We need a standard-size RC servo with metal gears for the model car maker we supply. They take about 100,000 a year and reopen our contract every year. It therefore has to drop into their present chassis unchanged, and I don't want us tied to special bought-in parts where a catalogue part will do. Users turn the wheels by hand with the power off, and that must do no harm. Repair shops should be able to reach the gears with just a screwdriver.

At 4.8 V I need 0.61 N m at stall and 60 degrees in 0.15 s unloaded. It should carry 1 kg on a 20 mm horn as a lasting load. Travel is 180 degrees on the usual 1 to 2 ms pulse at 50 Hz, and it must not run right round if the signal goes wrong. Keep the slop at the horn under 1 degree and the mass under 60 g. It lives in dust and grit at -10 to 50 °C, but not in water.

The chassis opening is 41 x 20.5 mm. Four screws in 4.2 mm sleeves hold the servo on a 48 x 10 mm pattern. The output axis is on the centreline, 14.6 mm inside one row of screws. There is 31 mm free below the mounting face, and the shaft may end up to 18 mm above it. Their horns have the 25-tooth, 5.9 mm spline with an M3 screw, and rod holes from 10 mm out. The lead leaves low down at the output end and plugs onto three 0.64 mm square pins at 2.54 mm pitch.

---

I start with the forces. The brief asks for 0.61 N m at stall, and the motor I choose below gives about 0.68 N m. On the innermost rod hole that is 0.68 N m / 10 mm = 68 N sideways on the shaft. The lasting load is 1 kg x 9.81 x 20 mm, or about 0.2 N m. The speed is 400 degrees per second, 67 rpm. A 16 x 17 mm brushed motor is about the largest that stands in a 20 mm wide case. Wound for 15,300 rpm and 4.1 mN m at stall, it would need a reduction near 229 to 1 to reach both figures, and the gears' drag would still push it past 0.15 s. I keep that reduction and take the motor with a tenth fewer turns of thicker wire. It then runs at 15,300/0.9 = 17,000 rpm and stalls at about 4.5 mN m, but draws 1.5/0.9² = 1.85 A at stall instead of 1.5 A.

**Four stages in a 41 mm hole**

A worm would give that ratio quickly, but it would lock when someone turns the wheels by hand. I stay with spur gears. Three stages would need 6.1 to 1 each on average. Even with a ten-tooth pinion at module 0.3, the finest I want to hob, that is a 61-tooth wheel of 18.3 mm pitch diameter, and the case is 18.2 mm wide inside. So there are four stages: 10:50 and 11:49 at module 0.3, then 11:35 and 13:42 at module 0.4. They multiply to 229.

Giving every gear its own shaft would put 9 + 9.2 + 9.2 + 11 = 38.4 mm between motor and output, before adding the motor's radius and the last wheel's. I fold the train instead. Gears 1 and 3 share a centre pin, and gear 2 runs on a far pin almost above the motor. Motor and output are then 20 mm apart. The second stage adds up to only 9.0 mm, so its profile shifts spread it to the 9.2 mm of the third.

The far pin would land on top of the motor pinion. A hooded pedestal on the deck covers that pinion and holds the pin, the first wheel reaches in under its roof, and the second wheel has a hollow hub that drops over it. Gear 3 hangs upside down above gear 1.

The motor stands shaft upward under the deck, with the angle sensor beside it under the output. Laying the motor flat would need a crown gear, whose mesh depends on its height on the pin, and every gear needs some end play there.

**Teeth and pins**

Small pinions undercut: ten teeth need a shift of about (17 - 10)/17 = 0.41, so the pinions get 0.4 and 0.35. Only the wheels are thinned, by 0.04 and 0.03 mm. That rules out metal-injection gears, where 0.3% on the 17.3 mm output wheel is already 0.05 mm. I turn and hob them all.

At stall the last mesh carries 0.68 N m / 8.4 mm = 81 N across 3.8 mm of face. The pinion teeth of the three compound gears work more than three times for each turn of the wheel they drive, so these pinions are 42CrMo4, hardened through. The wheels are free-cutting brass, pressed onto the pinions' turned-down teeth. The motor pinion is brass too, and is glued to a plain 1.5 mm shaft, as a knurled one would have to be made for us. At stall the retaining adhesive carries 4.5 mN m on 1.9 mm of bore, about 0.7 MPa, and such adhesives bear more than ten times that. At the lasting load the brass flank of the output gear sees √(6.7 N/mm x 74 GPa / (π x 0.68 mm)), about 480 MPa. At stall this rises to about 890 MPa, and repeated stalls will mark the brass. That stays open: the output gear needs a harder metal, as a wide enough face would not fit.

The pins are 2 mm hardened dowels. The centre pin spans 10.2 mm between the deck's boss and the cover's. Under the last mesh it sags about 0.01 mm, where a 1.5 mm pin would sag three times as much. Its upper socket presses on the plastic with up to 79 N over 3.5 mm², 23 MPa.

**One shaft across two mouldings**

The output gear, its shaft and its spline are one brass piece on two 6 x 10 x 2.5 ball bearings, 8.2 mm apart. The lower bearing is pressed into the gear and sits on a hollow boss of the deck; the upper one sits in the top cover. Taken at mid-spline, the horn force acts 4.7 mm above the upper bearing, which takes 68 x 12.9/8.2 = 107 N, plus 26 N from the teeth. That is below the roughly 200 N static rating of this size. The hollow boss takes up to 99 N at 3.85 mm above the deck, about 22 MPa at its foot. The shaft's neck, 5.1 mm with the M3 thread through it, twists at 30 MPa.

The bearings line up only if the cover does. A lip with 0.1 mm of play would let it wander, so eight small ribs on the lip stand 0.03 mm into the cover and crush.

The sensor is a 12 mm potentiometer. Its flatted shaft rises through the hollow boss into an acetal coupler in the gear. A slot cut straight into the brass would need clearance, and clearance here makes the servo hunt. The coupler is 6.6 mm in a 6.5 mm pocket. At its smallest, 6.55 mm and 30 K colder, it loses about 0.02 mm against the brass and, when new, still grips by 0.03 mm. How much of this the acetal's creep in the heat takes away has to be worked out.

For a runaway, a 1.5 mm spring pin in the gear's face meets a post in the cover 95 degrees to each side. The force is 0.68 N m / 6.2 mm = 110 N, and each post has a buttress in line with the blow.

**Case, wiring and assembly**

At 100,000 a year the three case parts are moulded in PA6-GF30, with walls of about 0.9 mm in the top cover, 1.1 mm in the middle case and up to 2 mm in the bottom cover. The top cover parts at the underside of its tabs, and the long screw holes of the middle case are cored from both ends. Four 2 x 30 screws run from below through the bottom cover and the middle case into the top cover.

The board lies flat above the bottom cover and carries a controller, a transistor bridge and a 3.3 V regulator. The motor's tags solder straight into it. Three 40 mm wires go to the potentiometer, long enough to solder with the board beside the case. The three-core lead leaves through a soft grommet that the bottom cover squeezes onto it.

Assembly begins with the potentiometer under the deck. Gear 1 slides in under the pedestal, then come both pins and the motor with its two screws. Gear 2, the output gear, gear 3 and the upper bearing go on from above, in that order, because gear 3 lies over the rims of the other two and the bearing overhangs gear 3. The top cover follows, then the board, the grommet and the bottom cover. For repair, four screws free the top cover, then gear 3, gear 2 and the output gear lift out. The pedestal's roof holds gear 1 down until its pin is pulled. Changing the motor also means unsoldering two tags.

**Against the brief**

- Opening: the case is met at 40.2 x 20.2 mm in 41 x 20.5 mm. The lead's boot stands 5.5 mm past the end, so the servo goes in lead first, at a tilt, with the boot bending. To be tested in the chassis.
- Axis position, spline, horn screw and plug: met, with 24 - 9.4 = 14.6 mm to the screws, 25 teeth on 5.9 mm, M3, and three sockets at 2.54 mm for 0.64 mm pins.
- Lead exit: met, at the output end and 5.7 mm above the base.
- Screw pattern: 48 x 10 mm as asked. Holes of 4.4 mm would narrow to 4.29 mm and leave the 4.2 mm sleeves only 0.09 mm of play, which the spread of a moulded 48 mm pitch can use up. So they are 4.6 mm and narrow to 4.49 mm, and the pitch may be 0.29 mm out, or 0.6%. The moulder has to state that he holds this. To be tested.
- Height: met, 27.8 mm of the 31 mm below the mounting face and 15.7 mm of the 18 mm above.
- Stall torque: 4.5 mN m x 229 x 0.9⁴ = 0.68 N m. It rests on 90% per stage; at 88% the margin over 0.61 N m is gone. To be tested.
- Speed: 17,000/229 gives 74 rpm, or 60 degrees in 0.135 s. The gears' drag may take a tenth of the motor's speed before 0.15 s is missed. The price is more stall current and heat. To be tested.
- Lasting load: about 480 MPa on the output gear's flanks; wear and motor heat are to be tested.
- Travel: the stops allow 190 degrees and the potentiometer 220. The pulse response is to be tested, as the controller's program is still to be written.
- Runaway: the stops are sized for the 110 N at stall, not for the blow at full speed. To be tested.
- Slop: I estimate 0.75 degrees with the centre pin pressed into the deck and every axis in its place. The output boss may stand 0.055 mm too far out, which adds 2 x 0.055 mm x tan 20° / 8.4 mm, or 0.27 degrees. That makes 1.02, a miss, so the boss must be held closer. A pin that slides, as repair needs, adds still more, so the slop is to be tested with that pin.
- Turning by hand: nothing in the train locks; the effort is to be tested.
- Mass: 53 g estimated, to be weighed.
- Temperature: the coupler holds by calculation only when new; the whole servo is to be tested.
- Dust: lips and grommet cover most of the seams. The bottom lip is cut only for the grommet; a like cut at the other end would let the cover fit either way round, but leave 9.3 mm of seam without a lip. A 0.25 mm gap remains round the shaft with only the bearing behind it. At 2.5 mm wide this is the open kind, which lets grit through, so its seat must be deepened for the 3 mm shielded one, and the cover raised above it, where only 0.3 mm would be left. To be tested.
- Repair with a screwdriver: met for gear 2, gear 3 and the output gear; missed for gear 1, whose pin has to be pulled, and for the motor pinion, which comes out only with the unsoldered motor. The pin must slide in the deck and come out by hand, with the added slop worked out, and how far it may lean before the cover misses it; may the motor and its pinion be one soldered spare?
- Catalogue parts: met for the bearings, the plug, the far pin, the stop pin and the motor screws. The 15 mm centre pin falls between standard lengths, and the 30 mm case screws, threaded over only 10 mm, may need a special order. Whether the potentiometer's 1.7 x 4.5 mm screws are a stock length has to be looked up. The motor's winding and the potentiometer's two ears have to be agreed with their makers. A 14 mm pin must do, once its sockets are worked out; may the screws, the winding and the potentiometer stay special?

One more weak spot is my own choice: there is no fuse, so a horn held at stall puts 4.8 V x 1.85 A = 8.9 W into a closed plastic case. The controller will therefore switch the bridge off after 2 s of full drive without movement, and try again when the pulse changes. In 2 s the 14 g motor takes up 18 J and warms by about 3 K on average. The lasting load needs less than a third of full drive and doesn't trip this. Repeated tries can still heat the motor, so the cut-off must be backed by a thermal fuse whose rating and place have to be worked out.

The model that follows has neither the sliding 14 mm centre pin nor the thermal fuse yet, and the output gear, its boss and the upper bearing are still to be changed as above. Please don't release it before all of this is in and the tests are done.

design.py (build123d, millimetres) builds the pieces and their assembly, and ends with product, the parts list, where each made piece names the folder of its shop programs. Its other words: bodies: what moves as one, the first standing still; joins: how the copies of a body hold; joints: a tree, each at 0 in the pose drawn; stops: copies that meet at the end of a range; couples: gears, screws, belts and cables; cables: drawn only; order: each copy with the way it comes from, and how far; show: about six seconds of the product at work; yearly: how many are made in a year; spec: the ratings, loads, sizes and flows of such a product; drives: what moves each axis; tools: tool points with their payload; tolerances: datums, sizes and fits that matter, by piece. Part 1 of 2:

FILE: design.py
"""Standard-size analog RC servo with metal gears: 0.61 N m, 0.15 s per 60 degrees at 4.8 V."""

import math
from collections import namedtuple

from build123d import *


UP = (Align.CENTER, Align.CENTER, Align.MIN)
DOWN = (Align.CENTER, Align.CENTER, Align.MAX)
FLIP = Rot(180, 0, 0)

# Case. Its three parts share one origin, the middle of the base.
LENGTH, WIDTH, CORNER_R = 40, 20, 1
WALL = 1.1
DRAFT, SHUT_OFF = 0.6, 3
BASE_SEAM, DECK = 4.2, 25
FOOT_GROWTH = 0.1  # the middle case is drafted from its lower rim, which stands out this far
LIP_T, LIP_H, LIP_PLAY = 0.8, 0.8, 0.1
CRUSH_R, CRUSH, CRUSH_X, CRUSH_Y = 0.4, 0.03, 14, 4.2  # ribs on the deck's lip centre the top cover, and so both bearings, without play
LEAD_IN, INSIDE_R, INSIDE_CORNER_R = 0.3, 0.3, 0.5
SCREW_X, SCREW_Y = 17.8, 7.8
SCREW_SEAT, SCREW_HOLE, PILOT = 1.5, 2.2, 1.7
SCREW_D, SCREW_PITCH, SCREW_HEAD_D, SCREW_HEAD_H = 2, 0.6, 3.5, 1.4
SCREW_L, SCREW_THREAD_L, SCREW_PILOT_DEPTH = 30, 10, 8
COLUMN_R, COLUMN_CLEAR_R = 2.05, 2.25

# Top cover
COVER_WALL = 0.9
PARTING, PARTING_STEP, COVER_DRAFT, SKIRT_DRAFT = 27.8, 0.1, 1, 2.5
BLEND, CROWN_R, STEP_R = 0.2, 0.3, 0.5  # on flat edges, round bosses and upright corners
SHOULDER, SHOULDER_R = 37.3, 0.4
SHOULDER_LOW, SHOULDER_KNEE = 34.9, -3  # it falls toward the motor end
SHOULDER_END, SHOULDER_END_KNEE = 36, 1  # and less toward the output end
MOTOR_END_LEAN = 4  # of the end wall over the tab
CEILING, HOOD_CEILING = 36.3, 37.2
TAB_SPAN, TAB_W, TAB_T, TAB_R = 54.5, 18, 3.2, 0.6
MOUNT_X, MOUNT_Y, MOUNT_D = 48, 10, 4.6  # standard servo mounting pattern, with room for the spread of the moulded pitch
TAB_RIB_T = 1.2
TAB_RIB = [(19.3, -0.5), (23.9, -0.5), (22.2, 1.1), (19.3, 1.9)]  # x, and height over the tab
TOP, TOP_W, TOP_DRAFT = 37.8, 17.2, 2
HOOD_FOOT_X, HOOD_TOP_X = -18.6, -16.5
PLATFORM_END = 18.4
CROSS_RIB_T, GROOVE_W, GROOVE_RIM, MOAT_D = 0.9, 1.3, 0.6, 7
CAP_D, CAP_TOP = 5, 39
BOSS_FOOT_D, BOSS_TOP_D, BOSS_TOP, SHAFT_HOLE = 12.8, 10.9, 39.4, 6.5
PAD_X, PAD_L, PAD_W, PAD_TOP = -11, 10.8, 16.7, 38.4
LABEL_L, LABEL_W, LABEL_T, LABEL_R = 9.8, 15.9, 0.1, 0.5

# Gear train, 229 to 1 and greased; all shafts stand in one row
# Only the wheels are thinned: 0.75 degrees of lost motion at the horn, with the bores' play.
# The gears stay free on pins 0.05 too close, and keep a contact ratio over 1.1 at the widest that the tolerances allow.
Gear = namedtuple("Gear", "module teeth shift backlash", defaults=[0])
PRESSURE_ANGLE = 20
FAST_SHIFT, FAST_BACKLASH, SLOW_SHIFT, SLOW_BACKLASH = 0.4, 0.04, 0.35, 0.03
MOTOR_PINION, WHEEL_1 = Gear(0.3, 10, FAST_SHIFT), Gear(0.3, 50, -FAST_SHIFT, FAST_BACKLASH)
PINION_1, WHEEL_2 = Gear(0.3, 11, FAST_SHIFT), Gear(0.3, 49, 0.3, FAST_BACKLASH)
PINION_2, WHEEL_3 = Gear(0.4, 11, SLOW_SHIFT), Gear(0.4, 35, -SLOW_SHIFT, SLOW_BACKLASH)
PINION_3, OUTPUT_WHEEL = Gear(0.4, 13, SLOW_SHIFT), Gear(0.4, 42, -SLOW_SHIFT, SLOW_BACKLASH)
OUTPUT_X = 9.4
CENTRE_X = OUTPUT_X - 11
FAR_X = CENTRE_X - 9.2
MOTOR_X = CENTRE_X - 9
PIN_D, GEAR_BORE = 2, 2.03
PINION_1_BORE = 2.04  # the wheel's grip closes this thin pinion most
DECK_UNDER = 23
CENTRE_PIN_L, FAR_PIN_L = 15, 8
CENTRE_PIN_Z, FAR_PIN_Z = DECK_UNDER, 29.3
DECK_SOCKET, COVER_SOCKET, SOCKET_BOSS_D = 1.98, 2.01, 4.2  # the pins are pressed lightly into the deck, and the cover is pushed over their ends, which give toward it
END_PLAY, CASE_PLAY = 0.1, 0.2  # against one moulding, and between two
THRUST, EDGE = 0.1, 0.1  # a pinion stands THRUST proud of its wheel, and runs on that face
PRESS_1, PRESS_2, PRESS_3 = 0.03, 0.03, 0.04  # of each pinion in its wheel: what its wall bears
CENTRE_BOSS_TOP = 25.6
WHEEL_1_Z, WHEEL_1_T, WHEEL_1_BORE, PINION_1_L = CENTRE_BOSS_TOP + THRUST, 1.4, 3.5, 2.3
WHEEL_2_Z, WHEEL_2_T, WHEEL_2_BORE, PINION_2_L = 27.6, 1.5, 4.5, 2.4
HUB_2_D, HUB_2_H, HUB_2_ROOM_D, HUB_2_ROOF = 9.4, 5.6, 7.4, 1.7
WHEEL_3_T, WHEEL_3_BORE, PINION_3_L = 2, 5.5, 4.1
PINION_1_Z = WHEEL_1_Z + WHEEL_1_T
PINION_2_Z = WHEEL_2_Z + HUB_2_H
WHEEL_3_Z = PINION_1_Z + PINION_1_L + PINION_3_L
MOTOR_PINION_Z, MOTOR_PINION_L = 25.1, 2.2

# Output gear, measured from the underside of its hub
OUTPUT_Z = 27.6
BEARING_BORE, BEARING_D, BEARING_W = 6, 10, 2.5  # MR106
INNER_RING_D, OUTER_RING_BORE, RING_RELIEF = 7.2, 8.8, 0.2
BEARING_PRESS = 0.012  # of the lower bearing in the gear
STUB_D = 5.99  # the deck's boss, a push fit in the lower bearing
JOURNAL_D = 5.99  # the upper bearing overhangs gear 3, so it goes on and off by hand
OUTPUT_HUB_D, OUTPUT_HUB_H, OUTPUT_WHEEL_T = 12, 1.8, 3.8
COLLAR_D, COLLAR_TOP = 6.8, 8.2
JOURNAL_TOP, NECK_D = 11.6, 5.1
SPLINE_TEETH, SPLINE_D, SPLINE_ROOT_D, SPLINE_LAND = 25, 5.9, 5.25, 0.12  # 25T servo horn spline
SPLINE_L, SPLINE_CHAMFER, OUTPUT_H = 3.5, 0.55, 15.9
HORN_THREAD, HORN_TAP_DRILL, HORN_THREAD_DEPTH, HORN_DRILL_DEPTH, HORN_SINK_D = 3, 2.5, 5.5, 7.2, 3.3  # M3 horn screw
COUPLER_D, COUPLER_T, COUPLER_FLAT = 6.5, 1.7, 2.6
PEG_D, PEG_L, PEG_R, PEG_HOLE_DEPTH = 1.5, 0.9, 1.9, 1.1  # the coupler's peg sets its slot square to the stop pin
COUPLER_PRESS, SLOT_PRESS = 0.1, 0.05  # no play in the feedback; the deck's boss shuts the coupler in
STOP_PIN_D, STOP_PIN_L, STOP_PIN_R, STOP_PIN_DEPTH = 1.5, 5, 6.2, 2.7  # 110 N at stall
STOP_PIN_WALL, STOP_PIN_SLOT, STOP_PIN_GRIP = 0.3, 0.18, 0.04
TRAVEL = 95  # to each side, where the stop pin meets a post
POST_T, POST_Y, POST_FOOT, BUTTRESS_L = 1.6, 5.4, 33.6, 4
OUTPUT_FACE = OUTPUT_HUB_H + OUTPUT_WHEEL_T
COUPLER_Z = BEARING_W + RING_RELIEF
UPPER_BEARING_Z = OUTPUT_Z + COLLAR_TOP

# Middle case, inside
PEDESTAL_D, PEDESTAL_ROOF, PEDESTAL_ROOF_T, PEDESTAL_BOSS_D = 6.8, 27.6, 1.1, 3.8
PEDESTAL_FRONT, PEDESTAL_WINDOW = 2.2, 1  # from the far pin toward gear 1
PEDESTAL_TOP = PINION_2_Z - HUB_2_ROOF - THRUST
RIB_T = 0.95
CRADLE_DEPTH, CRADLE_PLAY, CRADLE_RIB_X, CRADLE_GAP = 4, 0.1, 4.8, 3.2
LEDGE_Y = 8.3
POT_SEAT_DEPTH, POT_PLAY = 2.8, 0.05
POT_SCREW_D, POT_SCREW_PITCH, POT_SCREW_L, POT_PILOT, POT_PILOT_DEPTH = 1.7, 0.5, 4.5, 1.4, 5
POT_BOSS_D, POT_BOSS_H = 3.8, 4.2  # the potentiometer seats on these by its two ears, and stands clear of the deck

# Bottom cover
FLOOR, BASE_DRAFT = 1.2, 1
BASE_BEVEL, BASE_BEVEL_H = 0.4, 1.5
RECESS_R = 2.1
FLANGE_POCKET_W = 9.3  # for the grommet, at the lead's end only, so that the lip closes the other

# Motor, potentiometer and board
MOTOR_D, MOTOR_L, MOTOR_CAP = 16, 17, 2
MOTOR_BOSS_D, MOTOR_BOSS_H, MOTOR_PILOT, MOTOR_SHAFT_D = 4.5, 1.2, 4.51, 1.5
MOTOR_PINION_BORE = 1.51
MOTOR_THREAD, MOTOR_SCREW_L, MOTOR_SCREW_Y, MOTOR_SCREW_HOLE, MOTOR_THREAD_DEPTH = 1.6, 4, 5.2, 1.8, 3
TAG_Y, TAG_W, TAG_T, TAG_L = 6, 1.4, 0.3, 2
POT_D, POT_H, POT_SHAFT_D, POT_FLATS, POT_SHAFT_HOLE = 12, 4.5, 3.5, 2, 4
POT_TONGUE_W, POT_TONGUE_Y, POT_LUG_Y, POT_LUG_L = 7, 7.8, 7, 2.5
POT_EAR_X, POT_EAR_W, POT_EAR_T, POT_EAR_HOLE = 7.7, 3.2, 0.5, 1.9
POT_Z = DECK_UNDER - POT_BOSS_H - POT_EAR_T + POT_H
BOARD_Z, BOARD_T = 5, 0.8  # BOARD_Z is the face with the parts, which looks down
BOARD_L, BOARD_W, BOARD_CORNER = 35, 17.4, 4
BOARD_NOTCH_W, BOARD_NOTCH_X = 7, 14.6
PITCH = 2.54
LEAD_PADS_X, POT_PADS_X, POT_PADS_Y = 5.5, 6, 6.7
LEAD_HOLE, WIRE_HOLE, TAG_HOLE = 1, 0.8, 1.7

# Lead, grommet and plug
CORE_D, WIRE_D = 1.3, 0.8
LOOP_Y, LOOP_R, LOOP_STEP, LOOP_FALL = -3, 4, 1, 1.6  # the slack in the potentiometer's wires
GROMMET_W, GROMMET_H, GROMMET_FLANGE, GROMMET_FLANGE_T, GROMMET_SNOUT = 6, 3, 0.7, 1, 4.5
GROMMET_SNOUT_W, GROMMET_SNOUT_H, GROMMET_SNOUT_R = 6.4, 3.4, 1.2
GROMMET_SQUEEZE = 0.4  # the bottom cover presses its neck onto the ribbon, 19% of the rubber
GROMMET_Z = BASE_SEAM + GROMMET_H / 2
PLUG_L, PLUG_W, PLUG_T = 14, 7.8, 2.6  # JR servo plug: three sockets at 2.54 for 0.64 square pins
PLUG_CELL, PLUG_NOSE, PLUG_MOUTH, PLUG_PIN = 1.9, 0.9, 1, 0.64
WINDOW_FROM, LATCH_TIP, WINDOW_TO = 5.2, 8.5, 10.4
LATCH_W, BARB_L, BARB_H = 1.5, 0.8, 0.4
PLUG_MARK, PLUG_MARK_X, PLUG_MARK_DEPTH = 1.2, 12, 0.08  # the triangle at the pulse's pole
CONTACT_T, CONTACT_BACK_W, CRIMP_L, CRIMPS = 0.2, 1.2, 1.8, (1.5, 4)
PLUG_PLACE = Pos(-18.6, -22.9, 4.1) * Rot(0, 0, -21) * Rot(0, -7.5, 0) * Rot(108, 0, 0)


def tan(degrees):
    return math.tan(math.radians(degrees))


def polar(radius, radians):
    return radius * math.cos(radians), radius * math.sin(radians)


def tip_d(gear):
    return gear.module * (gear.teeth + 2 + 2 * gear.shift)


def root_d(gear):
    return gear.module * (gear.teeth - 2.5 + 2 * gear.shift)


def tooth_gaps(gear):
    """The gaps between involute teeth; one tooth points along +x."""
    pressure = math.radians(PRESSURE_ANGLE)
    base = gear.module * gear.teeth * math.cos(pressure) / 2
    root, outer = root_d(gear) / 2, tip_d(gear) / 2 + 0.05 * gear.module
    tooth = (math.pi / 2 + 2 * gear.shift * math.tan(pressure) - gear.backlash / gear.module) / gear.teeth

    def flank(radius, side):
        slope = math.acos(min(base / radius, 1))
        half_tooth = tooth + math.tan(pressure) - pressure - math.tan(slope) + slope
        return polar(radius, side * (math.pi / gear.teeth - half_tooth))

    start = max(base, root)
    with BuildSketch() as gap:
        with BuildLine():
            for side in (1, -1):
                ThreePointArc(*[flank(start + share * (outer - start), side) for share in (0, 0.4, 1)])
                if root < base:
                    Line(flank(root, side), flank(base, side))
            Line(flank(root, 1), flank(root, -1))
            Polyline(flank(outer, 1), (outer + gear.module, 0), flank(outer, -1))
        make_face()
    with BuildSketch() as gaps:
        with PolarLocations(0, gear.teeth, start_angle=180 / gear.teeth):
            add(gap.sketch)
    return gaps.sketch


def half_section(*points):
    """The sketch that a round piece is revolved from, as (radius, z)."""
    with BuildSketch(Plane.XZ) as section:
        with BuildLine():
            Polyline(*points, close=True)
        make_face()
    return section.sketch


def level(z):
    return Plane.XY.offset(z)


def corner_column(z, reach_x, reach_y, radius):
    """The outline of the +x +y screw boss, run out into both walls."""
    with BuildSketch(level(z)) as column:
        with Locations((SCREW_X - radius, SCREW_Y - radius)):
            Rectangle(reach_x - SCREW_X + radius, reach_y - SCREW_Y + radius, align=Align.MIN)
        fillet(column.vertices().sort_by_distance((0, 0))[0], radius)
    return column.sketch


def four(sketch):
    """A corner's sketch, mirrored to all corners."""
    pair = sketch + sketch.mirror(Plane.XZ)
    return pair + pair.mirror(Plane.YZ)


SCREWS = [(sx * SCREW_X, sy * SCREW_Y) for sx in (-1, 1) for sy in (-1, 1)]
MOTOR_SCREWS = [(MOTOR_X, side * MOTOR_SCREW_Y) for side in (-1, 1)]
POT_SCREWS = [(OUTPUT_X + side * POT_EAR_X, 0) for side in (-1, 1)]


def under_shoulder(drop):
    """Side view of all that lies under the top cover's shoulder, lowered by drop."""
    fall = (SHOULDER - SHOULDER_LOW) / (LENGTH / 2 + SHOULDER_KNEE)
    end_fall = (SHOULDER - SHOULDER_END) / (LENGTH / 2 - SHOULDER_END_KNEE)
    with BuildSketch(Plane.XZ) as side:
        with BuildLine():
            Polyline((-LENGTH, 0), (LENGTH, 0), (LENGTH, SHOULDER_END - drop - end_fall * LENGTH / 2), (SHOULDER_END_KNEE, SHOULDER - drop),
                     (SHOULDER_KNEE, SHOULDER - drop), (-LENGTH, SHOULDER_LOW - drop - fall * LENGTH / 2), close=True)
        make_face()
    return side.sketch


def behind_end_wall(inset):
    """Side view of all that lies behind the top cover's leaning wall at the motor end, set in by inset."""
    with BuildSketch(Plane.XZ) as side:
        with Locations(Location((inset - LENGTH / 2, PARTING), -MOTOR_END_LEAN)):
            Rectangle(2 * LENGTH, 2 * LENGTH, align=(Align.MIN, Align.CENTER))
    return side.sketch


def hood(inset, top, end_x):
    """The raised hood at the motor end, with its sloping front; inset gives the room inside it."""
    foot = SHOULDER_LOW - SHOULDER_R - inset
    run = (HOOD_TOP_X - HOOD_FOOT_X) / (TOP - SHOULDER_LOW)
    front = lambda z: HOOD_FOOT_X + run * (z - SHOULDER_LOW) + inset * math.hypot(1, run)
    with BuildPart() as block:
        with BuildSketch(level(foot)):
            Rectangle(LENGTH + 10, TOP_W - 2 * inset + 2 * (SHOULDER - foot) * tan(TOP_DRAFT))
        extrude(amount=top - foot, taper=TOP_DRAFT)
        with BuildSketch(Plane.XZ):
            with BuildLine():
                Polyline((front(foot), foot), (end_x, foot), (end_x - 0.1, top), (front(top), top), close=True)
            make_face()
        extrude(amount=WIDTH, both=True, mode=Mode.INTERSECT)
        fillet([e for e in block.faces().sort_by(Axis.X)[0].edges() if abs(e.center().Y) > 1], STEP_R)
    return block.part


def top_cover_room():  # the gear room, with what hangs into it left standing
    half_l, half_w = LENGTH / 2 - COVER_WALL, WIDTH / 2 - COVER_WALL
    with BuildPart() as room:
        with BuildSketch(level(DECK)) as plan:
            Rectangle(2 * half_l, 2 * half_w)
            add(four(corner_column(0, LENGTH, WIDTH, COLUMN_R)), mode=Mode.SUBTRACT)
            fillet([v for v in plan.vertices() if abs(v.X) > half_l - 0.1 or abs(v.Y) > half_w - 0.1], INSIDE_CORNER_R)
        extrude(amount=SHOULDER - DECK, taper=DRAFT)
        extrude(under_shoulder(SHOULDER - CEILING), WIDTH, both=True, mode=Mode.INTERSECT)
        fillet([e for e in room.edges() if e.center().Z > SHOULDER_LOW - 2 and (abs(e.center().Y) > 1 or abs(e.center().X) > half_l - 1)], INSIDE_R)
        extrude(behind_end_wall(COVER_WALL), WIDTH, both=True, mode=Mode.INTERSECT)
        with BuildPart():
            add(hood(WALL, HOOD_CEILING, PAD_X + PAD_L / 2 - WALL))
            with Locations((PLATFORM_END - WALL, 0, CEILING)):
                Box(PLATFORM_END, TOP_W - 2 * WALL, 2, align=(Align.MAX, Align.CENTER, Align.MAX))
            extrude(four(corner_column(DECK, LENGTH, WIDTH, COLUMN_CLEAR_R)), TOP, dir=(0, 0, 1), mode=Mode.SUBTRACT)
        # bosses round the pin sockets
        for x, z in ((CENTRE_X, WHEEL_3_Z + WHEEL_3_T + THRUST), (FAR_X, PINION_2_Z + PINION_2_L)):
            with Locations((x, 0, z + CASE_PLAY)):
                Cylinder(SOCKET_BOSS_D / 2, 2, align=UP, mode=Mode.SUBTRACT)
        # posts for the stop pin, each with a buttress in line with its blow
        post_x = OUTPUT_X + STOP_PIN_R * math.cos(math.radians(TRAVEL)) - STOP_PIN_D / 2
        with Locations(*[(post_x - POST_T / 2, side * (POST_Y + WIDTH / 2), POST_FOOT) for side in (-1, 1)]):
            Box(POST_T, WIDTH, TOP - POST_FOOT, align=UP, mode=Mode.SUBTRACT)
        with Locations(*[(post_x - BUTTRESS_L / 2, side * (POST_Y + POST_T / 2), POST_FOOT) for side in (-1, 1)]):
            Box(BUTTRESS_L, POST_T, TOP - POST_FOOT, align=UP, mode=Mode.SUBTRACT)
    return room.part


def pin_socket(x, diameter, mouth, floor):
    """A blind socket for a gear pin, with its lead-in."""
    way = math.copysign(1, floor - mouth)
    with BuildPart() as socket:
        revolve(half_section((0, mouth), (diameter / 2 + LEAD_IN, mouth), (diameter / 2, mouth + way * LEAD_IN), (diameter / 2, floor), (0, floor)), Axis.Z)
    return Pos(x, 0, 0) * socket.part


def make_top_cover():
    tab_top = PARTING + TAB_T
    with BuildPart() as cover:
        # shell up to the sloping shoulder, and the skirt under the parting line
        with BuildSketch(level(PARTING)):
            Rectangle(LENGTH, WIDTH)
        extrude(amount=TOP - PARTING, taper=COVER_DRAFT)
        extrude(under_shoulder(0), WIDTH, both=True, mode=Mode.INTERSECT)
        extrude(behind_end_wall(0), WIDTH, both=True, mode=Mode.INTERSECT)
        fillet([e for e in cover.edges() if abs(e.tangent_at().Z) > 0.9], CORNER_R)
        fillet([e for e in cover.edges() if e.center().Z > SHOULDER_LOW - 1 and (abs(e.center().Y) > 1 or abs(e.center().X) > LENGTH / 2 - 1)], SHOULDER_R)
        with BuildSketch(level(PARTING)):
            RectangleRounded(LENGTH + 2 * PARTING_STEP, WIDTH + 2 * PARTING_STEP, CORNER_R + PARTING_STEP)
        extrude(amount=DECK - PARTING, taper=SKIRT_DRAFT)
        # mounting tabs with their ribs
        with BuildPart() as tabs:
            with BuildSketch(level(PARTING)):
                RectangleRounded(TAB_SPAN, TAB_W, TAB_R)
            extrude(amount=TAB_T, taper=COVER_DRAFT)
            with Locations((0, 0, PARTING)):
                with GridLocations(MOUNT_X, MOUNT_Y, 2, 2):
                    Cone(MOUNT_D / 2 - TAB_T * tan(COVER_DRAFT), MOUNT_D / 2, TAB_T, align=UP, mode=Mode.SUBTRACT)
            fillet(tabs.edges().group_by(Axis.Z)[-1], BLEND)
        with BuildPart() as ribs:
            with BuildSketch(Plane.XZ):
                for side in (-1, 1):
                    Polygon(*[(side * x, tab_top + z) for x, z in TAB_RIB][::side], align=None)
            extrude(amount=TAB_RIB_T / 2, both=True)
            fillet([e for e in ribs.edges() if e.center().Z > PARTING + TAB_T and abs(e.center().X) > LENGTH / 2], BLEND)
        # hood, and the platform round the output
        add(hood(0, TOP, CENTRE_X + CROSS_RIB_T / 2 + 0.1))
        platform_start = CENTRE_X + CROSS_RIB_T / 2 + GROOVE_W
        with BuildPart() as platform:
            with BuildSketch(level(SHOULDER_END - 0.5)):
                with Locations(((platform_start + PLATFORM_END) / 2, 0)):
                    RectangleRounded(PLATFORM_END - platform_start + 0.1, TOP_W + 0.1, STEP_R)
            extrude(amount=TOP - SHOULDER_END + 0.5, taper=TOP_DRAFT)
            fillet(platform.edges().group_by(Axis.Z)[-1], BLEND)
        # groove and moat, which leave a rib across to the cap
        with BuildSketch(level(SHOULDER)):
            with Locations((CENTRE_X - (CROSS_RIB_T + GROOVE_W) / 2, 0)):
                Rectangle(GROOVE_W, TOP_W - 2 * GROOVE_RIM)
            with Locations((CENTRE_X, 0)):
                Circle(MOAT_D / 2)
                Rectangle(CROSS_RIB_T, TOP_W, mode=Mode.SUBTRACT)
        extrude(amount=TOP - SHOULDER, mode=Mode.SUBTRACT)
        # cap over the centre pin, output boss and label pad
        with BuildPart() as cap:
            with BuildSketch(level(SHOULDER)):
                with Locations((CENTRE_X, 0)):
                    Circle(CAP_D / 2)
            extrude(amount=CAP_TOP - SHOULDER, taper=SHUT_OFF)
            fillet(cap.edges().group_by(Axis.Z)[-1], CROWN_R)
        with Locations((OUTPUT_X, 0, TOP)):
            Cone(BOSS_FOOT_D / 2, BOSS_TOP_D / 2, BOSS_TOP - TOP, align=UP)
        fillet([e for e in cover.edges().filter_by(GeomType.CIRCLE) if e.radius > CAP_D], CROWN_R)
        with BuildPart() as pad:
            with BuildSketch(level(TOP)):
                with Locations((PAD_X, 0)):
                    RectangleRounded(PAD_L, PAD_W, STEP_R)
            extrude(amount=PAD_TOP - TOP, taper=SHUT_OFF)
            fillet(pad.edges().group_by(Axis.Z)[-1], BLEND)
        # gear room, bearing seat, pin sockets and pilot holes
        add(top_cover_room(), mode=Mode.SUBTRACT)
        seat_r, seat_top = BEARING_D / 2, UPPER_BEARING_Z + BEARING_W + CASE_PLAY
        with BuildPart(mode=Mode.PRIVATE) as seat:
            revolve(half_section((0, CEILING), (seat_r + LEAD_IN, CEILING), (seat_r, CEILING + LEAD_IN), (seat_r, seat_top),
                                 (OUTER_RING_BORE / 2, seat_top), (OUTER_RING_BORE / 2, seat_top + END_PLAY),
                                 (SHAFT_HOLE / 2, seat_top + END_PLAY), (SHAFT_HOLE / 2, BOSS_TOP), (0, BOSS_TOP)), Axis.Z)
        with Locations((OUTPUT_X, 0)):
            add(seat.part, mode=Mode.SUBTRACT)
        add(pin_socket(CENTRE_X, COVER_SOCKET, WHEEL_3_Z + WHEEL_3_T + THRUST + CASE_PLAY, CENTRE_PIN_Z + CENTRE_PIN_L + CASE_PLAY), mode=Mode.SUBTRACT)
        add(pin_socket(FAR_X, COVER_SOCKET, PINION_2_Z + PINION_2_L + CASE_PLAY, FAR_PIN_Z + FAR_PIN_L + CASE_PLAY), mode=Mode.SUBTRACT)
        with Locations(*[(x, y, DECK) for x, y in SCREWS]):
            Cylinder(PILOT / 2, SCREW_PILOT_DEPTH, align=UP, mode=Mode.SUBTRACT)
            Cone(PILOT / 2 + LEAD_IN, PILOT / 2, LEAD_IN, align=UP, mode=Mode.SUBTRACT)
    return cover.part


def pedestal_outside():  # the hood over the motor pinion that carries the far pin
    with BuildPart() as pedestal:
        with BuildSketch(level(DECK_UNDER)):
            with Locations((FAR_X, 0)):
                Circle(PEDESTAL_D / 2)
            with Locations((FAR_X + PEDESTAL_FRONT, 0)):
                Rectangle(PEDESTAL_D, PEDESTAL_D, align=(Align.MIN, Align.CENTER), mode=Mode.SUBTRACT)
        extrude(amount=PEDESTAL_ROOF + PEDESTAL_ROOF_T - DECK_UNDER, taper=SHUT_OFF)
    return pedestal.part


def middle_case_room():  # the room under the deck, with what hangs into it left standing
    half_l, half_w = LENGTH / 2 + FOOT_GROWTH - WALL, WIDTH / 2 + FOOT_GROWTH - WALL
    with BuildPart() as room:
        with BuildSketch(level(BASE_SEAM)) as plan:
            Rectangle(2 * half_l, 2 * half_w)
            add(four(corner_column(0, LENGTH, WIDTH, COLUMN_R)), mode=Mode.SUBTRACT)
            fillet([v for v in plan.vertices() if abs(v.X) > half_l - 0.1 or abs(v.Y) > half_w - 0.1], INSIDE_CORNER_R)
        extrude(amount=DECK_UNDER - BASE_SEAM, taper=DRAFT)
        fillet(room.edges().group_by(Axis.Z)[-1], INSIDE_R)
        # ribs that end in ledges for the board
        with BuildSketch(level(BOARD_Z + BOARD_T)):
            with GridLocations(2 * abs(MOTOR_X), 2 * LEDGE_Y + 2, 2, 2):
                Rectangle(RIB_T, 2)
        extrude(amount=DECK_UNDER - BOARD_Z - BOARD_T, taper=-DRAFT, mode=Mode.SUBTRACT)
        # cradle round the motor, open under the centre pin
        with BuildSketch(level(DECK_UNDER)) as cradle:
            with Locations((MOTOR_X, 0)):
                Circle(MOTOR_D / 2 + CRADLE_PLAY + RIB_T)
            with Locations((MOTOR_X + CRADLE_RIB_X, 0)):
                Rectangle(RIB_T, WIDTH, align=(Align.MIN, Align.CENTER))
                Rectangle(LENGTH, LENGTH, align=(Align.MAX, Align.CENTER), mode=Mode.SUBTRACT)
            with Locations((MOTOR_X, 0)):
                Circle(MOTOR_D / 2 + CRADLE_PLAY, mode=Mode.SUBTRACT)
                Rectangle(LENGTH, CRADLE_GAP, mode=Mode.SUBTRACT)
        extrude(amount=-CRADLE_DEPTH, taper=DRAFT, mode=Mode.SUBTRACT)
        # seat of the potentiometer, open for its tongue; a boss for each ear, one tied to the end wall; the rib that the centre pin stops on
        with BuildPart(mode=Mode.SUBTRACT):
            with Locations((OUTPUT_X, 0, DECK_UNDER)):
                Cylinder(POT_D / 2 + POT_PLAY + RIB_T, POT_SEAT_DEPTH, align=DOWN)
            with BuildSketch(level(DECK_UNDER)):
                with Locations((OUTPUT_X + POT_BOSS_D / 2, 0)):
                    SlotCenterToCenter(2 * POT_EAR_X + POT_BOSS_D, POT_BOSS_D)
            extrude(amount=-POT_BOSS_H, taper=DRAFT)
            with Locations((CENTRE_X + 1, 0, DECK_UNDER)):
                Box(2 + RIB_T, RIB_T, POT_SEAT_DEPTH, align=DOWN)
            with Locations((OUTPUT_X, 0, DECK_UNDER)):
                Cone(POT_D / 2 + POT_PLAY + POT_H * tan(DRAFT), POT_D / 2 + POT_PLAY, POT_H, align=DOWN, mode=Mode.SUBTRACT)
            with Locations((OUTPUT_X, POT_D / 2, DECK_UNDER)):
                Box(POT_TONGUE_W + 2 * POT_PLAY, POT_D / 2, POT_H, align=DOWN, mode=Mode.SUBTRACT)
    return room.part


def middle_case_outside():
    with BuildPart() as outside:
        with BuildSketch(level(BASE_SEAM)):
            RectangleRounded(LENGTH + 2 * FOOT_GROWTH, WIDTH + 2 * FOOT_GROWTH, CORNER_R + FOOT_GROWTH)
        extrude(amount=DECK - BASE_SEAM, taper=DRAFT)
    return outside.part


def make_middle_case():
    with BuildPart() as case:
        add(middle_case_outside())
        add(middle_case_room(), mode=Mode.SUBTRACT)
        # lip and crush ribs that locate the top cover
        lip_l, lip_w = (size - 2 * (COVER_WALL + LIP_PLAY) for size in (LENGTH, WIDTH))
        with BuildPart() as lip:
            with Locations((0, 0, DECK)):
                Box(lip_l, lip_w, LIP_H, align=UP)
                chamfer(lip.edges().group_by(Axis.Z)[-1], LEAD_IN)
                Box(lip_l - 2 * LIP_T, lip_w - 2 * LIP_T, LIP_H, align=UP, mode=Mode.SUBTRACT)
            extrude(four(corner_column(DECK, LENGTH, WIDTH, COLUMN_CLEAR_R)), LIP_H, dir=(0, 0, 1), mode=Mode.SUBTRACT)
        reach = 2 * (LIP_PLAY + CRUSH - CRUSH_R)
        with BuildPart() as ribs:
            with Locations((0, 0, DECK)):
                for across_x, across_y in ((2 * CRUSH_X, lip_w + reach), (lip_l + reach, 2 * CRUSH_Y)):
                    with GridLocations(across_x, across_y, 2, 2):
                        Cylinder(CRUSH_R, LIP_H, align=UP)
            chamfer(ribs.edges().group_by(Axis.Z)[-1], BLEND)
        # hollow boss for the lower bearing; the inner ring stops on two ribs
        with BuildPart() as boss:
            with Locations((OUTPUT_X, 0, DECK)):
                Cylinder(STUB_D / 2, OUTPUT_Z + BEARING_W - END_PLAY - DECK, align=UP)
                chamfer(boss.edges().group_by(Axis.Z)[-1], LEAD_IN)
                Box(2 * RIB_T, COLLAR_D, OUTPUT_Z - DECK, align=UP)
                Box(RIB_T, lip_w - LIP_T, LIP_H, align=UP)
        with Locations((OUTPUT_X, 0, DECK_UNDER)):
            height = OUTPUT_Z + BEARING_W - DECK_UNDER
            Cone(POT_SHAFT_HOLE / 2, POT_SHAFT_HOLE / 2 - height * tan(DRAFT), height, align=UP, mode=Mode.SUBTRACT)
        # centre boss, and the pedestal with its window toward gear 1
        with Locations((CENTRE_X, 0, DECK)):
            Cylinder(SOCKET_BOSS_D / 2, CENTRE_BOSS_TOP - DECK, align=UP)
        add(pedestal_outside())
        with Locations((FAR_X, 0, PEDESTAL_ROOF)):
            Cylinder(PEDESTAL_BOSS_D / 2, PEDESTAL_TOP - PEDESTAL_ROOF, align=UP)
        with BuildPart(mode=Mode.SUBTRACT):
            with Locations((FAR_X + PEDESTAL_WINDOW, 0, DECK_UNDER)):
                Box(PEDESTAL_D, PEDESTAL_D, PEDESTAL_ROOF - DECK_UNDER, align=(Align.MIN, Align.CENTER, Align.MIN))
            add(pedestal_outside(), mode=Mode.INTERSECT)
            with Locations((MOTOR_X, 0, DECK_UNDER)):
                Cylinder(MOTOR_PILOT / 2, PEDESTAL_ROOF - DECK_UNDER, align=UP)
        add(pin_socket(CENTRE_X, DECK_SOCKET, CENTRE_BOSS_TOP, CENTRE_PIN_Z), mode=Mode.SUBTRACT)
        add(pin_socket(FAR_X, DECK_SOCKET, PEDESTAL_TOP, FAR_PIN_Z), mode=Mode.SUBTRACT)
        # screw holes; the long ones are cored from both ends
        with Locations(*[(x, y, DECK) for x, y in MOTOR_SCREWS]):
            Cylinder(MOTOR_SCREW_HOLE / 2, DECK - DECK_UNDER, align=DOWN, mode=Mode.SUBTRACT)
        with Locations(*[(x, y, DECK_UNDER - POT_BOSS_H) for x, y in POT_SCREWS]):
            Cylinder(POT_PILOT / 2, POT_PILOT_DEPTH, align=UP, mode=Mode.SUBTRACT)
            Cone(POT_PILOT / 2 + BLEND, POT_PILOT / 2, BLEND, align=UP, mode=Mode.SUBTRACT)
        half = (DECK - BASE_SEAM) / 2
        waist = SCREW_HOLE / 2
        with Locations(*[(x, y, BASE_SEAM + half) for x, y in SCREWS]):
            Cone(waist, waist + half * tan(DRAFT), half, align=UP, mode=Mode.SUBTRACT)
            Cone(waist + half * tan(DRAFT), waist, half, align=DOWN, mode=Mode.SUBTRACT)
        # notch for the grommet
        with Locations((LENGTH / 2, 0, BASE_SEAM)):
            Box(3 * WALL, GROMMET_W, GROMMET_H, align=UP, mode=Mode.SUBTRACT)
    return case.part


def make_bottom_cover():
    outer_l, outer_w = LENGTH + 2 * FOOT_GROWTH, WIDTH + 2 * FOOT_GROWTH
    lip_l, lip_w = (size - 2 * (WALL + LIP_PLAY) for size in (outer_l, outer_w))
    with BuildPart() as cover:
        with BuildSketch(level(BASE_SEAM)):
            RectangleRounded(outer_l, outer_w, CORNER_R + FOOT_GROWTH)
        extrude(amount=BASE_BEVEL_H - BASE_SEAM, taper=BASE_DRAFT)
        extrude(cover.faces().sort_by(Axis.Z)[0], BASE_BEVEL_H, taper=math.degrees(math.atan2(BASE_BEVEL, BASE_BEVEL_H)))
        fillet(cover.edges().group_by(Axis.Z)[0], LEAD_IN)
        # corners cut back for the screw heads
        extrude(four(corner_column(0, LENGTH, WIDTH, RECESS_R)), SCREW_SEAT, dir=(0, 0, 1), mode=Mode.SUBTRACT)
        # lip, which also keeps the board under its ledges
        with BuildPart() as lip:
            with Locations((0, 0, BASE_SEAM)):
                Box(lip_l, lip_w, BOARD_Z - BASE_SEAM - CASE_PLAY, align=UP)
            chamfer(lip.edges().group_by(Axis.Z)[-1], LEAD_IN)
            extrude(four(corner_column(BASE_SEAM, LENGTH, WIDTH, COLUMN_CLEAR_R)), LIP_H, dir=(0, 0, 1), mode=Mode.SUBTRACT)
        # room for the board's parts, and for the grommet's flange
        with BuildPart(mode=Mode.SUBTRACT) as room:
            with BuildSketch(level(BOARD_Z)) as plan:
                Rectangle(lip_l - 2 * LIP_T, lip_w - 2 * LIP_T)
                Rectangle(outer_l / 2 - WALL, FLANGE_POCKET_W, align=(Align.MIN, Align.CENTER))
                add(four(corner_column(0, LENGTH, WIDTH, RECESS_R + WALL)), mode=Mode.SUBTRACT)
                fillet([v for v in plan.vertices() if abs(v.X) > SCREW_X + 0.1 or abs(v.Y) > SCREW_Y + 0.1], INSIDE_R)
            extrude(amount=FLOOR - BOARD_Z, taper=DRAFT)
            fillet(room.edges().group_by(Axis.Z)[0], BLEND)
        with Locations((0, 0, BASE_SEAM)):
            Box(lip_l - 2 * LIP_T, lip_w - 2 * LIP_T, LIP_H, align=UP, mode=Mode.SUBTRACT)
            Box(LENGTH / 2, FLANGE_POCKET_W, LIP_H, align=(Align.MIN, Align.CENTER, Align.MIN), mode=Mode.SUBTRACT)
        with Locations(*[(x, y, SCREW_SEAT) for x, y in SCREWS]):
            Cylinder(SCREW_HOLE / 2, BASE_SEAM - SCREW_SEAT, align=UP, mode=Mode.SUBTRACT)
    return cover.part


def make_label():
    with BuildPart() as label:
        with BuildSketch():
            RectangleRounded(LABEL_L, LABEL_W, LABEL_R)
        extrude(amount=LABEL_T)
    return label.part


def output_outline():
    """The output gear's turned outside as (radius, z), from the spline's end to the hub's underside."""
    spline, neck, journal, collar = SPLINE_D / 2, NECK_D / 2, JOURNAL_D / 2, COLLAR_D / 2
    wheel, hub, foot = tip_d(OUTPUT_WHEEL) / 2, OUTPUT_HUB_D / 2, OUTPUT_H - SPLINE_L
    return [(spline - SPLINE_CHAMFER, OUTPUT_H), (spline, OUTPUT_H - SPLINE_CHAMFER), (spline, foot), (neck, foot),
            (neck, JOURNAL_TOP), (journal - LEAD_IN, JOURNAL_TOP), (journal, JOURNAL_TOP - LEAD_IN), (journal, COLLAR_TOP),
            (collar, COLLAR_TOP), (collar, OUTPUT_FACE), (wheel - 2 * EDGE, OUTPUT_FACE), (wheel, OUTPUT_FACE - 2 * EDGE),
            (wheel, OUTPUT_HUB_H + 2 * EDGE), (wheel - 2 * EDGE, OUTPUT_HUB_H), (hub, OUTPUT_HUB_H), (hub, EDGE), (hub - EDGE, 0)]


def output_pocket():  # the bores for the lower bearing and the coupler, from the mouth inward
    seat, relief, coupler = (BEARING_D - BEARING_PRESS) / 2, OUTER_RING_BORE / 2, COUPLER_D / 2
    return [(seat + LEAD_IN, 0), (seat, LEAD_IN), (seat, BEARING_W), (relief, BEARING_W), (relief, COUPLER_Z),
            (coupler + LEAD_IN, COUPLER_Z), (coupler, COUPLER_Z + LEAD_IN), (coupler, COUPLER_Z + COUPLER_T), (0, COUPLER_Z + COUPLER_T)]


def drilled(diameter, depth):
    """A blind hole that goes down from z = 0 and ends in the drill's point."""
    with BuildPart() as hole:
        revolve(half_section((0, 0), (diameter / 2, 0), (diameter / 2, -depth), (0, -depth - diameter / 2 * tan(20))), Axis.Z)
    return hole.part


def spline_outline():
    """The corners of the spline's vee teeth."""
    pitch, land = 2 * math.pi / SPLINE_TEETH, SPLINE_LAND / SPLINE_D
    corners = ((SPLINE_D + 0.02, -land), (SPLINE_D + 0.02, land), (SPLINE_ROOT_D, pitch / 2))
    return [polar(diameter / 2, k * pitch + turn) for k in range(SPLINE_TEETH) for diameter, turn in corners]


def make_output_gear():
    with BuildPart() as gear:
        revolve(half_section((0, OUTPUT_H), *output_outline(), *output_pocket()), Axis.Z)
        extrude(level(OUTPUT_HUB_H) * tooth_gaps(OUTPUT_WHEEL), OUTPUT_WHEEL_T, dir=(0, 0, 1), mode=Mode.SUBTRACT)
        with BuildSketch(level(OUTPUT_H)):
            Circle(COLLAR_D / 2)
            Polygon(*spline_outline(), align=None, mode=Mode.SUBTRACT)
        extrude(amount=-SPLINE_L, mode=Mode.SUBTRACT)
        with Locations((0, 0, OUTPUT_H)):
            add(drilled(HORN_TAP_DRILL, HORN_DRILL_DEPTH), mode=Mode.SUBTRACT)
            Cylinder(HORN_THREAD / 2, HORN_THREAD_DEPTH, align=DOWN, mode=Mode.SUBTRACT)
            Cone(0, HORN_SINK_D / 2, HORN_SINK_D / 2, align=DOWN, mode=Mode.SUBTRACT)
        # holes for the stop pin and the coupler's peg
        with Locations((STOP_PIN_R, 0, OUTPUT_FACE)):
            add(drilled(STOP_PIN_D, STOP_PIN_DEPTH), mode=Mode.SUBTRACT)
        with Locations(Pos(-PEG_R, 0, COUPLER_Z + COUPLER_T) * FLIP):
            add(drilled(PEG_D, PEG_HOLE_DEPTH), mode=Mode.SUBTRACT)
    return gear.part


def pinion_outline(gear, length, spigot_d, spigot_l):
    """A pinion's blank as (radius, z), from its free end down. z = 0 is the shoulder for the wheel."""
    tip, spigot = tip_d(gear) / 2, spigot_d / 2
    return [(tip - EDGE, length), (tip, length - EDGE), (tip, 0), (spigot, 0), (spigot, LEAD_IN - spigot_l), (spigot - EDGE, -spigot_l)]


PINIONS = {1: (PINION_1, PINION_1_L, WHEEL_1_BORE + PRESS_1, WHEEL_1_T + THRUST, PINION_1_BORE),
           2: (PINION_2, PINION_2_L, WHEEL_2_BORE + PRESS_2, HUB_2_ROOF + THRUST, GEAR_BORE),
           3: (PINION_3, PINION_3_L, WHEEL_3_BORE + PRESS_3, WHEEL_3_T + THRUST, GEAR_BORE)}


def pinion(gear, length, spigot_d, spigot_l, bore_d):  # the teeth run on through the spigot, as a serration in the wheel
    bore = bore_d / 2
    with BuildPart() as part:
        revolve(half_section((bore, length - EDGE), (bore + EDGE, length), *pinion_outline(gear, length, spigot_d, spigot_l),
                             (bore + EDGE, -spigot_l), (bore, EDGE - spigot_l)), Axis.Z)
        extrude(tooth_gaps(gear), length + spigot_l, both=True, mode=Mode.SUBTRACT)
    return part.part


def make_pinion_1():
    return pinion(*PINIONS[1])


def make_pinion_2():
    return pinion(*PINIONS[2])


def make_pinion_3():
    return pinion(*PINIONS[3])


def rim(gear, thickness):
    """A wheel's rim as (radius, z), from its upper face down."""
    tip = tip_d(gear) / 2
    return [(tip - EDGE, thickness), (tip, thickness - EDGE), (tip, EDGE), (tip - EDGE, 0)]


def flat_wheel(gear, thickness, bore):
    with BuildPart() as wheel:
        revolve(half_section((bore / 2, thickness - EDGE), (bore / 2 + EDGE, thickness), *rim(gear, thickness), (bore / 2 + EDGE, 0), (bore / 2, EDGE)), Axis.Z)
        extrude(tooth_gaps(gear), thickness, dir=(0, 0, 1), mode=Mode.SUBTRACT)
    return wheel.part


def make_wheel_1():
    return flat_wheel(WHEEL_1, WHEEL_1_T, WHEEL_1_BORE)


def make_wheel_2():  # its hollow hub covers the pedestal
    bore, hub, room, roof = WHEEL_2_BORE / 2, HUB_2_D / 2, HUB_2_ROOM_D / 2, HUB_2_H - HUB_2_ROOF
    with BuildPart() as wheel:
        revolve(half_section((bore, HUB_2_H - EDGE), (bore + EDGE, HUB_2_H), (hub - LEAD_IN, HUB_2_H), (hub, HUB_2_H - LEAD_IN), (hub, WHEEL_2_T),
                             *rim(WHEEL_2, WHEEL_2_T), (room + EDGE, 0), (room, EDGE), (room, roof), (bore, roof)), Axis.Z)
        extrude(tooth_gaps(WHEEL_2), WHEEL_2_T, dir=(0, 0, 1), mode=Mode.SUBTRACT)
    return wheel.part


def make_wheel_3():
    return flat_wheel(WHEEL_3, WHEEL_3_T, WHEEL_3_BORE)


def make_motor_pinion():  # its bore slips over the plain shaft and is glued there
    return flat_wheel(MOTOR_PINION, MOTOR_PINION_L, MOTOR_PINION_BORE)


def make_coupler():
    with BuildPart() as coupler:
        Cylinder((COUPLER_D + COUPLER_PRESS) / 2, COUPLER_T, align=UP)
        with Locations((-PEG_R, 0, COUPLER_T)):
            Cylinder((PEG_D + SLOT_PRESS) / 2, PEG_L, align=UP)
        chamfer(coupler.edges().group_by(Axis.Z)[-1], LEAD_IN)
        with Locations((COUPLER_FLAT, 0)):  # flat for the gate's stub
            Box(COUPLER_D, COUPLER_D, COUPLER_T, align=(Align.MIN, Align.CENTER, Align.MIN), mode=Mode.SUBTRACT)
        with BuildSketch():
            Circle(POT_SHAFT_D / 2 + END_PLAY)
            Rectangle(POT_FLATS - SLOT_PRESS, COUPLER_D, mode=Mode.INTERSECT)
        extrude(amount=COUPLER_T, mode=Mode.SUBTRACT)
        chamfer(coupler.faces().sort_by(Axis.Z)[0].inner_wires()[0].edges(), LEAD_IN)
    return coupler.part


def make_grommet():  # x = 0 is the inner face of the case wall
    flange_w, flange_h = GROMMET_W + 2 * GROMMET_FLANGE, GROMMET_H + 2 * GROMMET_FLANGE
    with BuildPart() as grommet:
        with BuildSketch(Plane.YZ):
            Rectangle(GROMMET_W, GROMMET_H + GROMMET_SQUEEZE)
        extrude(amount=WALL + LIP_PLAY)
        with BuildSketch(Plane.YZ.offset(-GROMMET_FLANGE_T), Plane.YZ.offset(WALL + LIP_PLAY)):
            RectangleRounded(flange_w, flange_h, STEP_R)
        extrude(amount=GROMMET_FLANGE_T)
        with BuildSketch(Plane.YZ.offset(WALL + LIP_PLAY + GROMMET_FLANGE_T)):
            RectangleRounded(GROMMET_SNOUT_W, GROMMET_SNOUT_H, GROMMET_SNOUT_R)
        extrude(amount=GROMMET_SNOUT, taper=SHUT_OFF)
        with BuildSketch(Plane.YZ):
            SlotOverall(3 * CORE_D, CORE_D)
        extrude(amount=2 * GROMMET_SNOUT, both=True, mode=Mode.SUBTRACT)
    return grommet.part


# The board lies face down, so that its y is the servo's -y.
LEAD_PADS = [(LEAD_PADS_X, k * PITCH) for k in (-1, 0, 1)]
POT_PADS = [(POT_PADS_X - k * PITCH, -POT_PADS_Y) for k in (-1, 0, 1)]
TAG_PADS = [(MOTOR_X, side * TAG_Y) for side in (-1, 1)]
BOARD_BOSS_HOLE = MOTOR_BOSS_D + 0.5


def board_outline():
    x, y, notch = BOARD_L / 2, BOARD_W / 2, BOARD_NOTCH_W / 2
    half = [(-x, y - BOARD_CORNER), (BOARD_CORNER - x, y), (x - BOARD_CORNER, y), (x, y - BOARD_CORNER),
            (x, notch + 1), (BOARD_NOTCH_X + 1, notch), (BOARD_NOTCH_X, notch - 1)]
    return [(px, -py) for px, py in half] + half[::-1]


def make_board():
    with BuildPart() as board:
        with BuildSketch():
            Polygon(*board_outline(), align=None)
            for places, hole in ((LEAD_PADS, LEAD_HOLE), (POT_PADS, WIRE_HOLE), (TAG_PADS, TAG_HOLE), ([(MOTOR_X, 0)], BOARD_BOSS_HOLE)):
                with Locations(*places):
                    Circle(hole / 2, mode=Mode.SUBTRACT)
        extrude(amount=BOARD_T)
    return board.part



def make_motor():  # the can's front face is z = 0
    with BuildPart() as motor:
        Cylinder(MOTOR_D / 2, MOTOR_L - MOTOR_CAP, align=DOWN)
        fillet(motor.edges().group_by(Axis.Z)[-1], 0.7)
        Cylinder(MOTOR_D / 2 - 0.4, MOTOR_L, align=DOWN)
        Cylinder(MOTOR_BOSS_D / 2, MOTOR_BOSS_H, align=UP)
        chamfer(motor.edges().group_by(Axis.Z)[-1], LEAD_IN)
        with Locations((0, 0, -MOTOR_L)):
            Cylinder(MOTOR_BOSS_D / 2, MOTOR_BOSS_H, align=DOWN)
            with GridLocations(0, 2 * TAG_Y, 1, 2):
                Box(TAG_W, TAG_T, TAG_L, align=DOWN)
        with Locations((0, 0, MOTOR_BOSS_H)):
            Cylinder(MOTOR_SHAFT_D / 2 + 0.02, MOTOR_BOSS_H + MOTOR_L, align=DOWN, mode=Mode.SUBTRACT)
        with GridLocations(0, 2 * MOTOR_SCREW_Y, 1, 2):
            Cylinder(MOTOR_THREAD / 2, MOTOR_THREAD_DEPTH, align=DOWN, mode=Mode.SUBTRACT)
    return motor.part


def make_motor_shaft():
    with BuildPart() as shaft:
        with Locations((0, 0, END_PLAY - MOTOR_L)):
            Cylinder(MOTOR_SHAFT_D / 2, MOTOR_L - END_PLAY + MOTOR_PINION_Z + MOTOR_PINION_L - DECK_UNDER, align=UP)
        chamfer(shaft.edges().group_by(Axis.Z)[-1], 0.2)
    return shaft.part


def make_potentiometer():  # its front face is z = 0; the back plate runs out into two ears
    with BuildPart() as pot:
        Cylinder(POT_D / 2, POT_H, align=DOWN)
        chamfer(pot.edges().group_by(Axis.Z)[-1], LEAD_IN)
        with BuildSketch(level(-POT_H)):
            SlotCenterToCenter(2 * POT_EAR_X, POT_EAR_W)
            with GridLocations(2 * POT_EAR_X, 0, 2, 1):
                Circle(POT_EAR_HOLE / 2, mode=Mode.SUBTRACT)
        extrude(amount=POT_EAR_T)
        with Locations((0, POT_TONGUE_Y / 2, -1)):
            Box(POT_TONGUE_W, POT_TONGUE_Y, POT_H - 2, align=DOWN)
        with Locations(*[(k * PITCH, POT_LUG_Y, 1 - POT_H) for k in (-1, 0, 1)]):
            Box(1.2, 0.3, POT_LUG_L, align=DOWN)
        Cylinder(POT_SHAFT_D / 2 + 0.02, POT_H - 1, align=DOWN, mode=Mode.SUBTRACT)
    return pot.part


def make_potentiometer_shaft():
    flats_from = OUTPUT_Z + BEARING_W - POT_Z
    top = OUTPUT_Z + COUPLER_Z + COUPLER_T - 2 * END_PLAY - POT_Z
    with BuildPart() as shaft:
        with Locations((0, 0, top)):
            Cylinder(POT_SHAFT_D / 2, top + POT_H - 1 - END_PLAY, align=DOWN)
            chamfer(shaft.edges().group_by(Axis.Z)[-1], 0.2)
            with GridLocations(POT_FLATS + POT_SHAFT_D, 0, 2, 1):
                Box(POT_SHAFT_D, POT_SHAFT_D, top - flats_from, align=DOWN, mode=Mode.SUBTRACT)
    return shaft.part


def make_bearing_inner_ring():
    with BuildPart() as ring:
        Cylinder(INNER_RING_D / 2, BEARING_W, align=UP)
        Hole(BEARING_BORE / 2)
    return ring.part


def make_bearing_outer_ring():
    with BuildPart() as ring:
        Cylinder(BEARING_D / 2, BEARING_W, align=UP)
        Hole(OUTER_RING_BORE / 2)
        with Locations((0, 0, BEARING_W / 2)):
            Cylinder(OUTER_RING_BORE / 2, BEARING_W - 0.6)
        Hole(INNER_RING_D / 2 + 0.02)
    return ring.part


def dowel(diameter, length):
    with BuildPart() as pin:
        Cylinder(diameter / 2, length, align=UP)
        chamfer(pin.edges().filter_by(GeomType.CIRCLE), 0.15)
    return pin.part


def make_centre_pin():
    return dowel(PIN_D, CENTRE_PIN_L)


def make_far_pin():
    return dowel(PIN_D, FAR_PIN_L)

def make_stop_pin():  # its slot faces the axis; 1.75 across when free, drawn closed to its hole
    with BuildPart() as pin:
        add(dowel(STOP_PIN_D + STOP_PIN_GRIP, STOP_PIN_L))
        Hole(STOP_PIN_D / 2 - STOP_PIN_WALL)
        Box(STOP_PIN_D, STOP_PIN_SLOT, STOP_PIN_L, align=(Align.MAX, Align.CENTER, Align.MIN), mode=Mode.SUBTRACT)
    return pin.part


def pan_screw(diameter, length, head_d, head_h, tip):
    """A cross-recessed pan head screw; z = 0 is the face that bears."""
    with BuildPart() as screw:
        Cylinder(head_d / 2, head_h, align=UP)
        fillet(screw.edges().group_by(Axis.Z)[-1], 0.55 * head_h)
        revolve(half_section((0, 0), (diameter / 2, 0), (diameter / 2, tip - length), (max(diameter / 2 - tip / 2, 0.2), -length), (0, -length)), Axis.Z)
        with BuildPart(mode=Mode.SUBTRACT):
            with BuildSketch(level(head_h)):
                Rectangle(0.55 * head_d, 0.22 * diameter)
                Rectangle(0.22 * diameter, 0.55 * head_d)
            extrude(amount=-0.7 * head_h)
            with Locations((0, 0, head_h)):
                Cone(0.12 * head_d, 0.27 * head_d, 0.7 * head_h, align=DOWN, mode=Mode.INTERSECT)
    return screw.part


def make_case_screw():
    return pan_screw(SCREW_D, SCREW_L, SCREW_HEAD_D, SCREW_HEAD_H, tip=SCREW_PITCH)


def make_motor_screw():
    return pan_screw(MOTOR_THREAD, MOTOR_SCREW_L, head_d=3.2, head_h=1.3, tip=0.2)


def make_potentiometer_screw():
    return pan_screw(POT_SCREW_D, POT_SCREW_L, head_d=3, head_h=1.1, tip=POT_SCREW_PITCH)


def make_plug_housing():  # x = 0 is the end that the lead enters; the latches are on +z
    poles = [(0, k * PITCH) for k in (-1, 0, 1)]
    along = (Align.MIN, Align.CENTER, Align.CENTER)
    skin = (PLUG_T - PLUG_CELL) / 2
    with BuildPart() as plug:
        Box(PLUG_L, PLUG_W, PLUG_T, align=along)
        with Locations(*poles):
            Box(PLUG_L - PLUG_NOSE, PLUG_CELL, PLUG_CELL, align=along, mode=Mode.SUBTRACT)
            Box(PLUG_L, PLUG_MOUTH, PLUG_MOUTH, align=along, mode=Mode.SUBTRACT)
        with Locations((WINDOW_FROM, 0, PLUG_T / 2)):
            Box(WINDOW_TO - WINDOW_FROM, PLUG_W, 2 * skin + 0.2, align=along, mode=Mode.SUBTRACT)
        with Locations(*[(WINDOW_FROM, y, (PLUG_T - skin) / 2) for _, y in poles]):
            Box(LATCH_TIP - WINDOW_FROM, LATCH_W, skin, align=along)
        with Locations(*[(LATCH_TIP - BARB_L, y, (PLUG_CELL - BARB_H) / 2) for _, y in poles]):
            Box(BARB_L, LATCH_W, BARB_H, align=along)
        with BuildSketch(level(PLUG_T / 2)):
            with Locations((PLUG_MARK_X, PITCH)):
                Triangle(a=PLUG_MARK, b=PLUG_MARK, c=PLUG_MARK, rotation=-90)
        extrude(amount=-PLUG_MARK_DEPTH, mode=Mode.SUBTRACT)
    return plug.part


def make_plug_contact():
    along = (Align.MIN, Align.CENTER, Align.CENTER)
    box_from, size = LATCH_TIP + 0.2, PLUG_CELL - 0.1
    with BuildPart() as contact:
        with Locations((box_from, 0, 0)):  # socket for the pin
            Box(PLUG_L - PLUG_NOSE - box_from, size, size, align=along)
            Box(PLUG_L, PLUG_PIN, PLUG_PIN, align=along, mode=Mode.SUBTRACT)
        with Locations((CRIMPS[0], 0, (CONTACT_T - size) / 2)):  # back
            Box(box_from - CRIMPS[0], CONTACT_BACK_W, CONTACT_T, align=along)
        with BuildSketch(*[Plane.YZ.offset(x) for x in CRIMPS]):  # crimps on insulation and strands
            RectangleRounded(size, size, 0.5)
            Circle(CORE_D / 2, mode=Mode.SUBTRACT)
        extrude(amount=CRIMP_L)
    return contact.part


def at(x, z, turn=0):
    return Location((x, 0, z), (0, 0, turn))
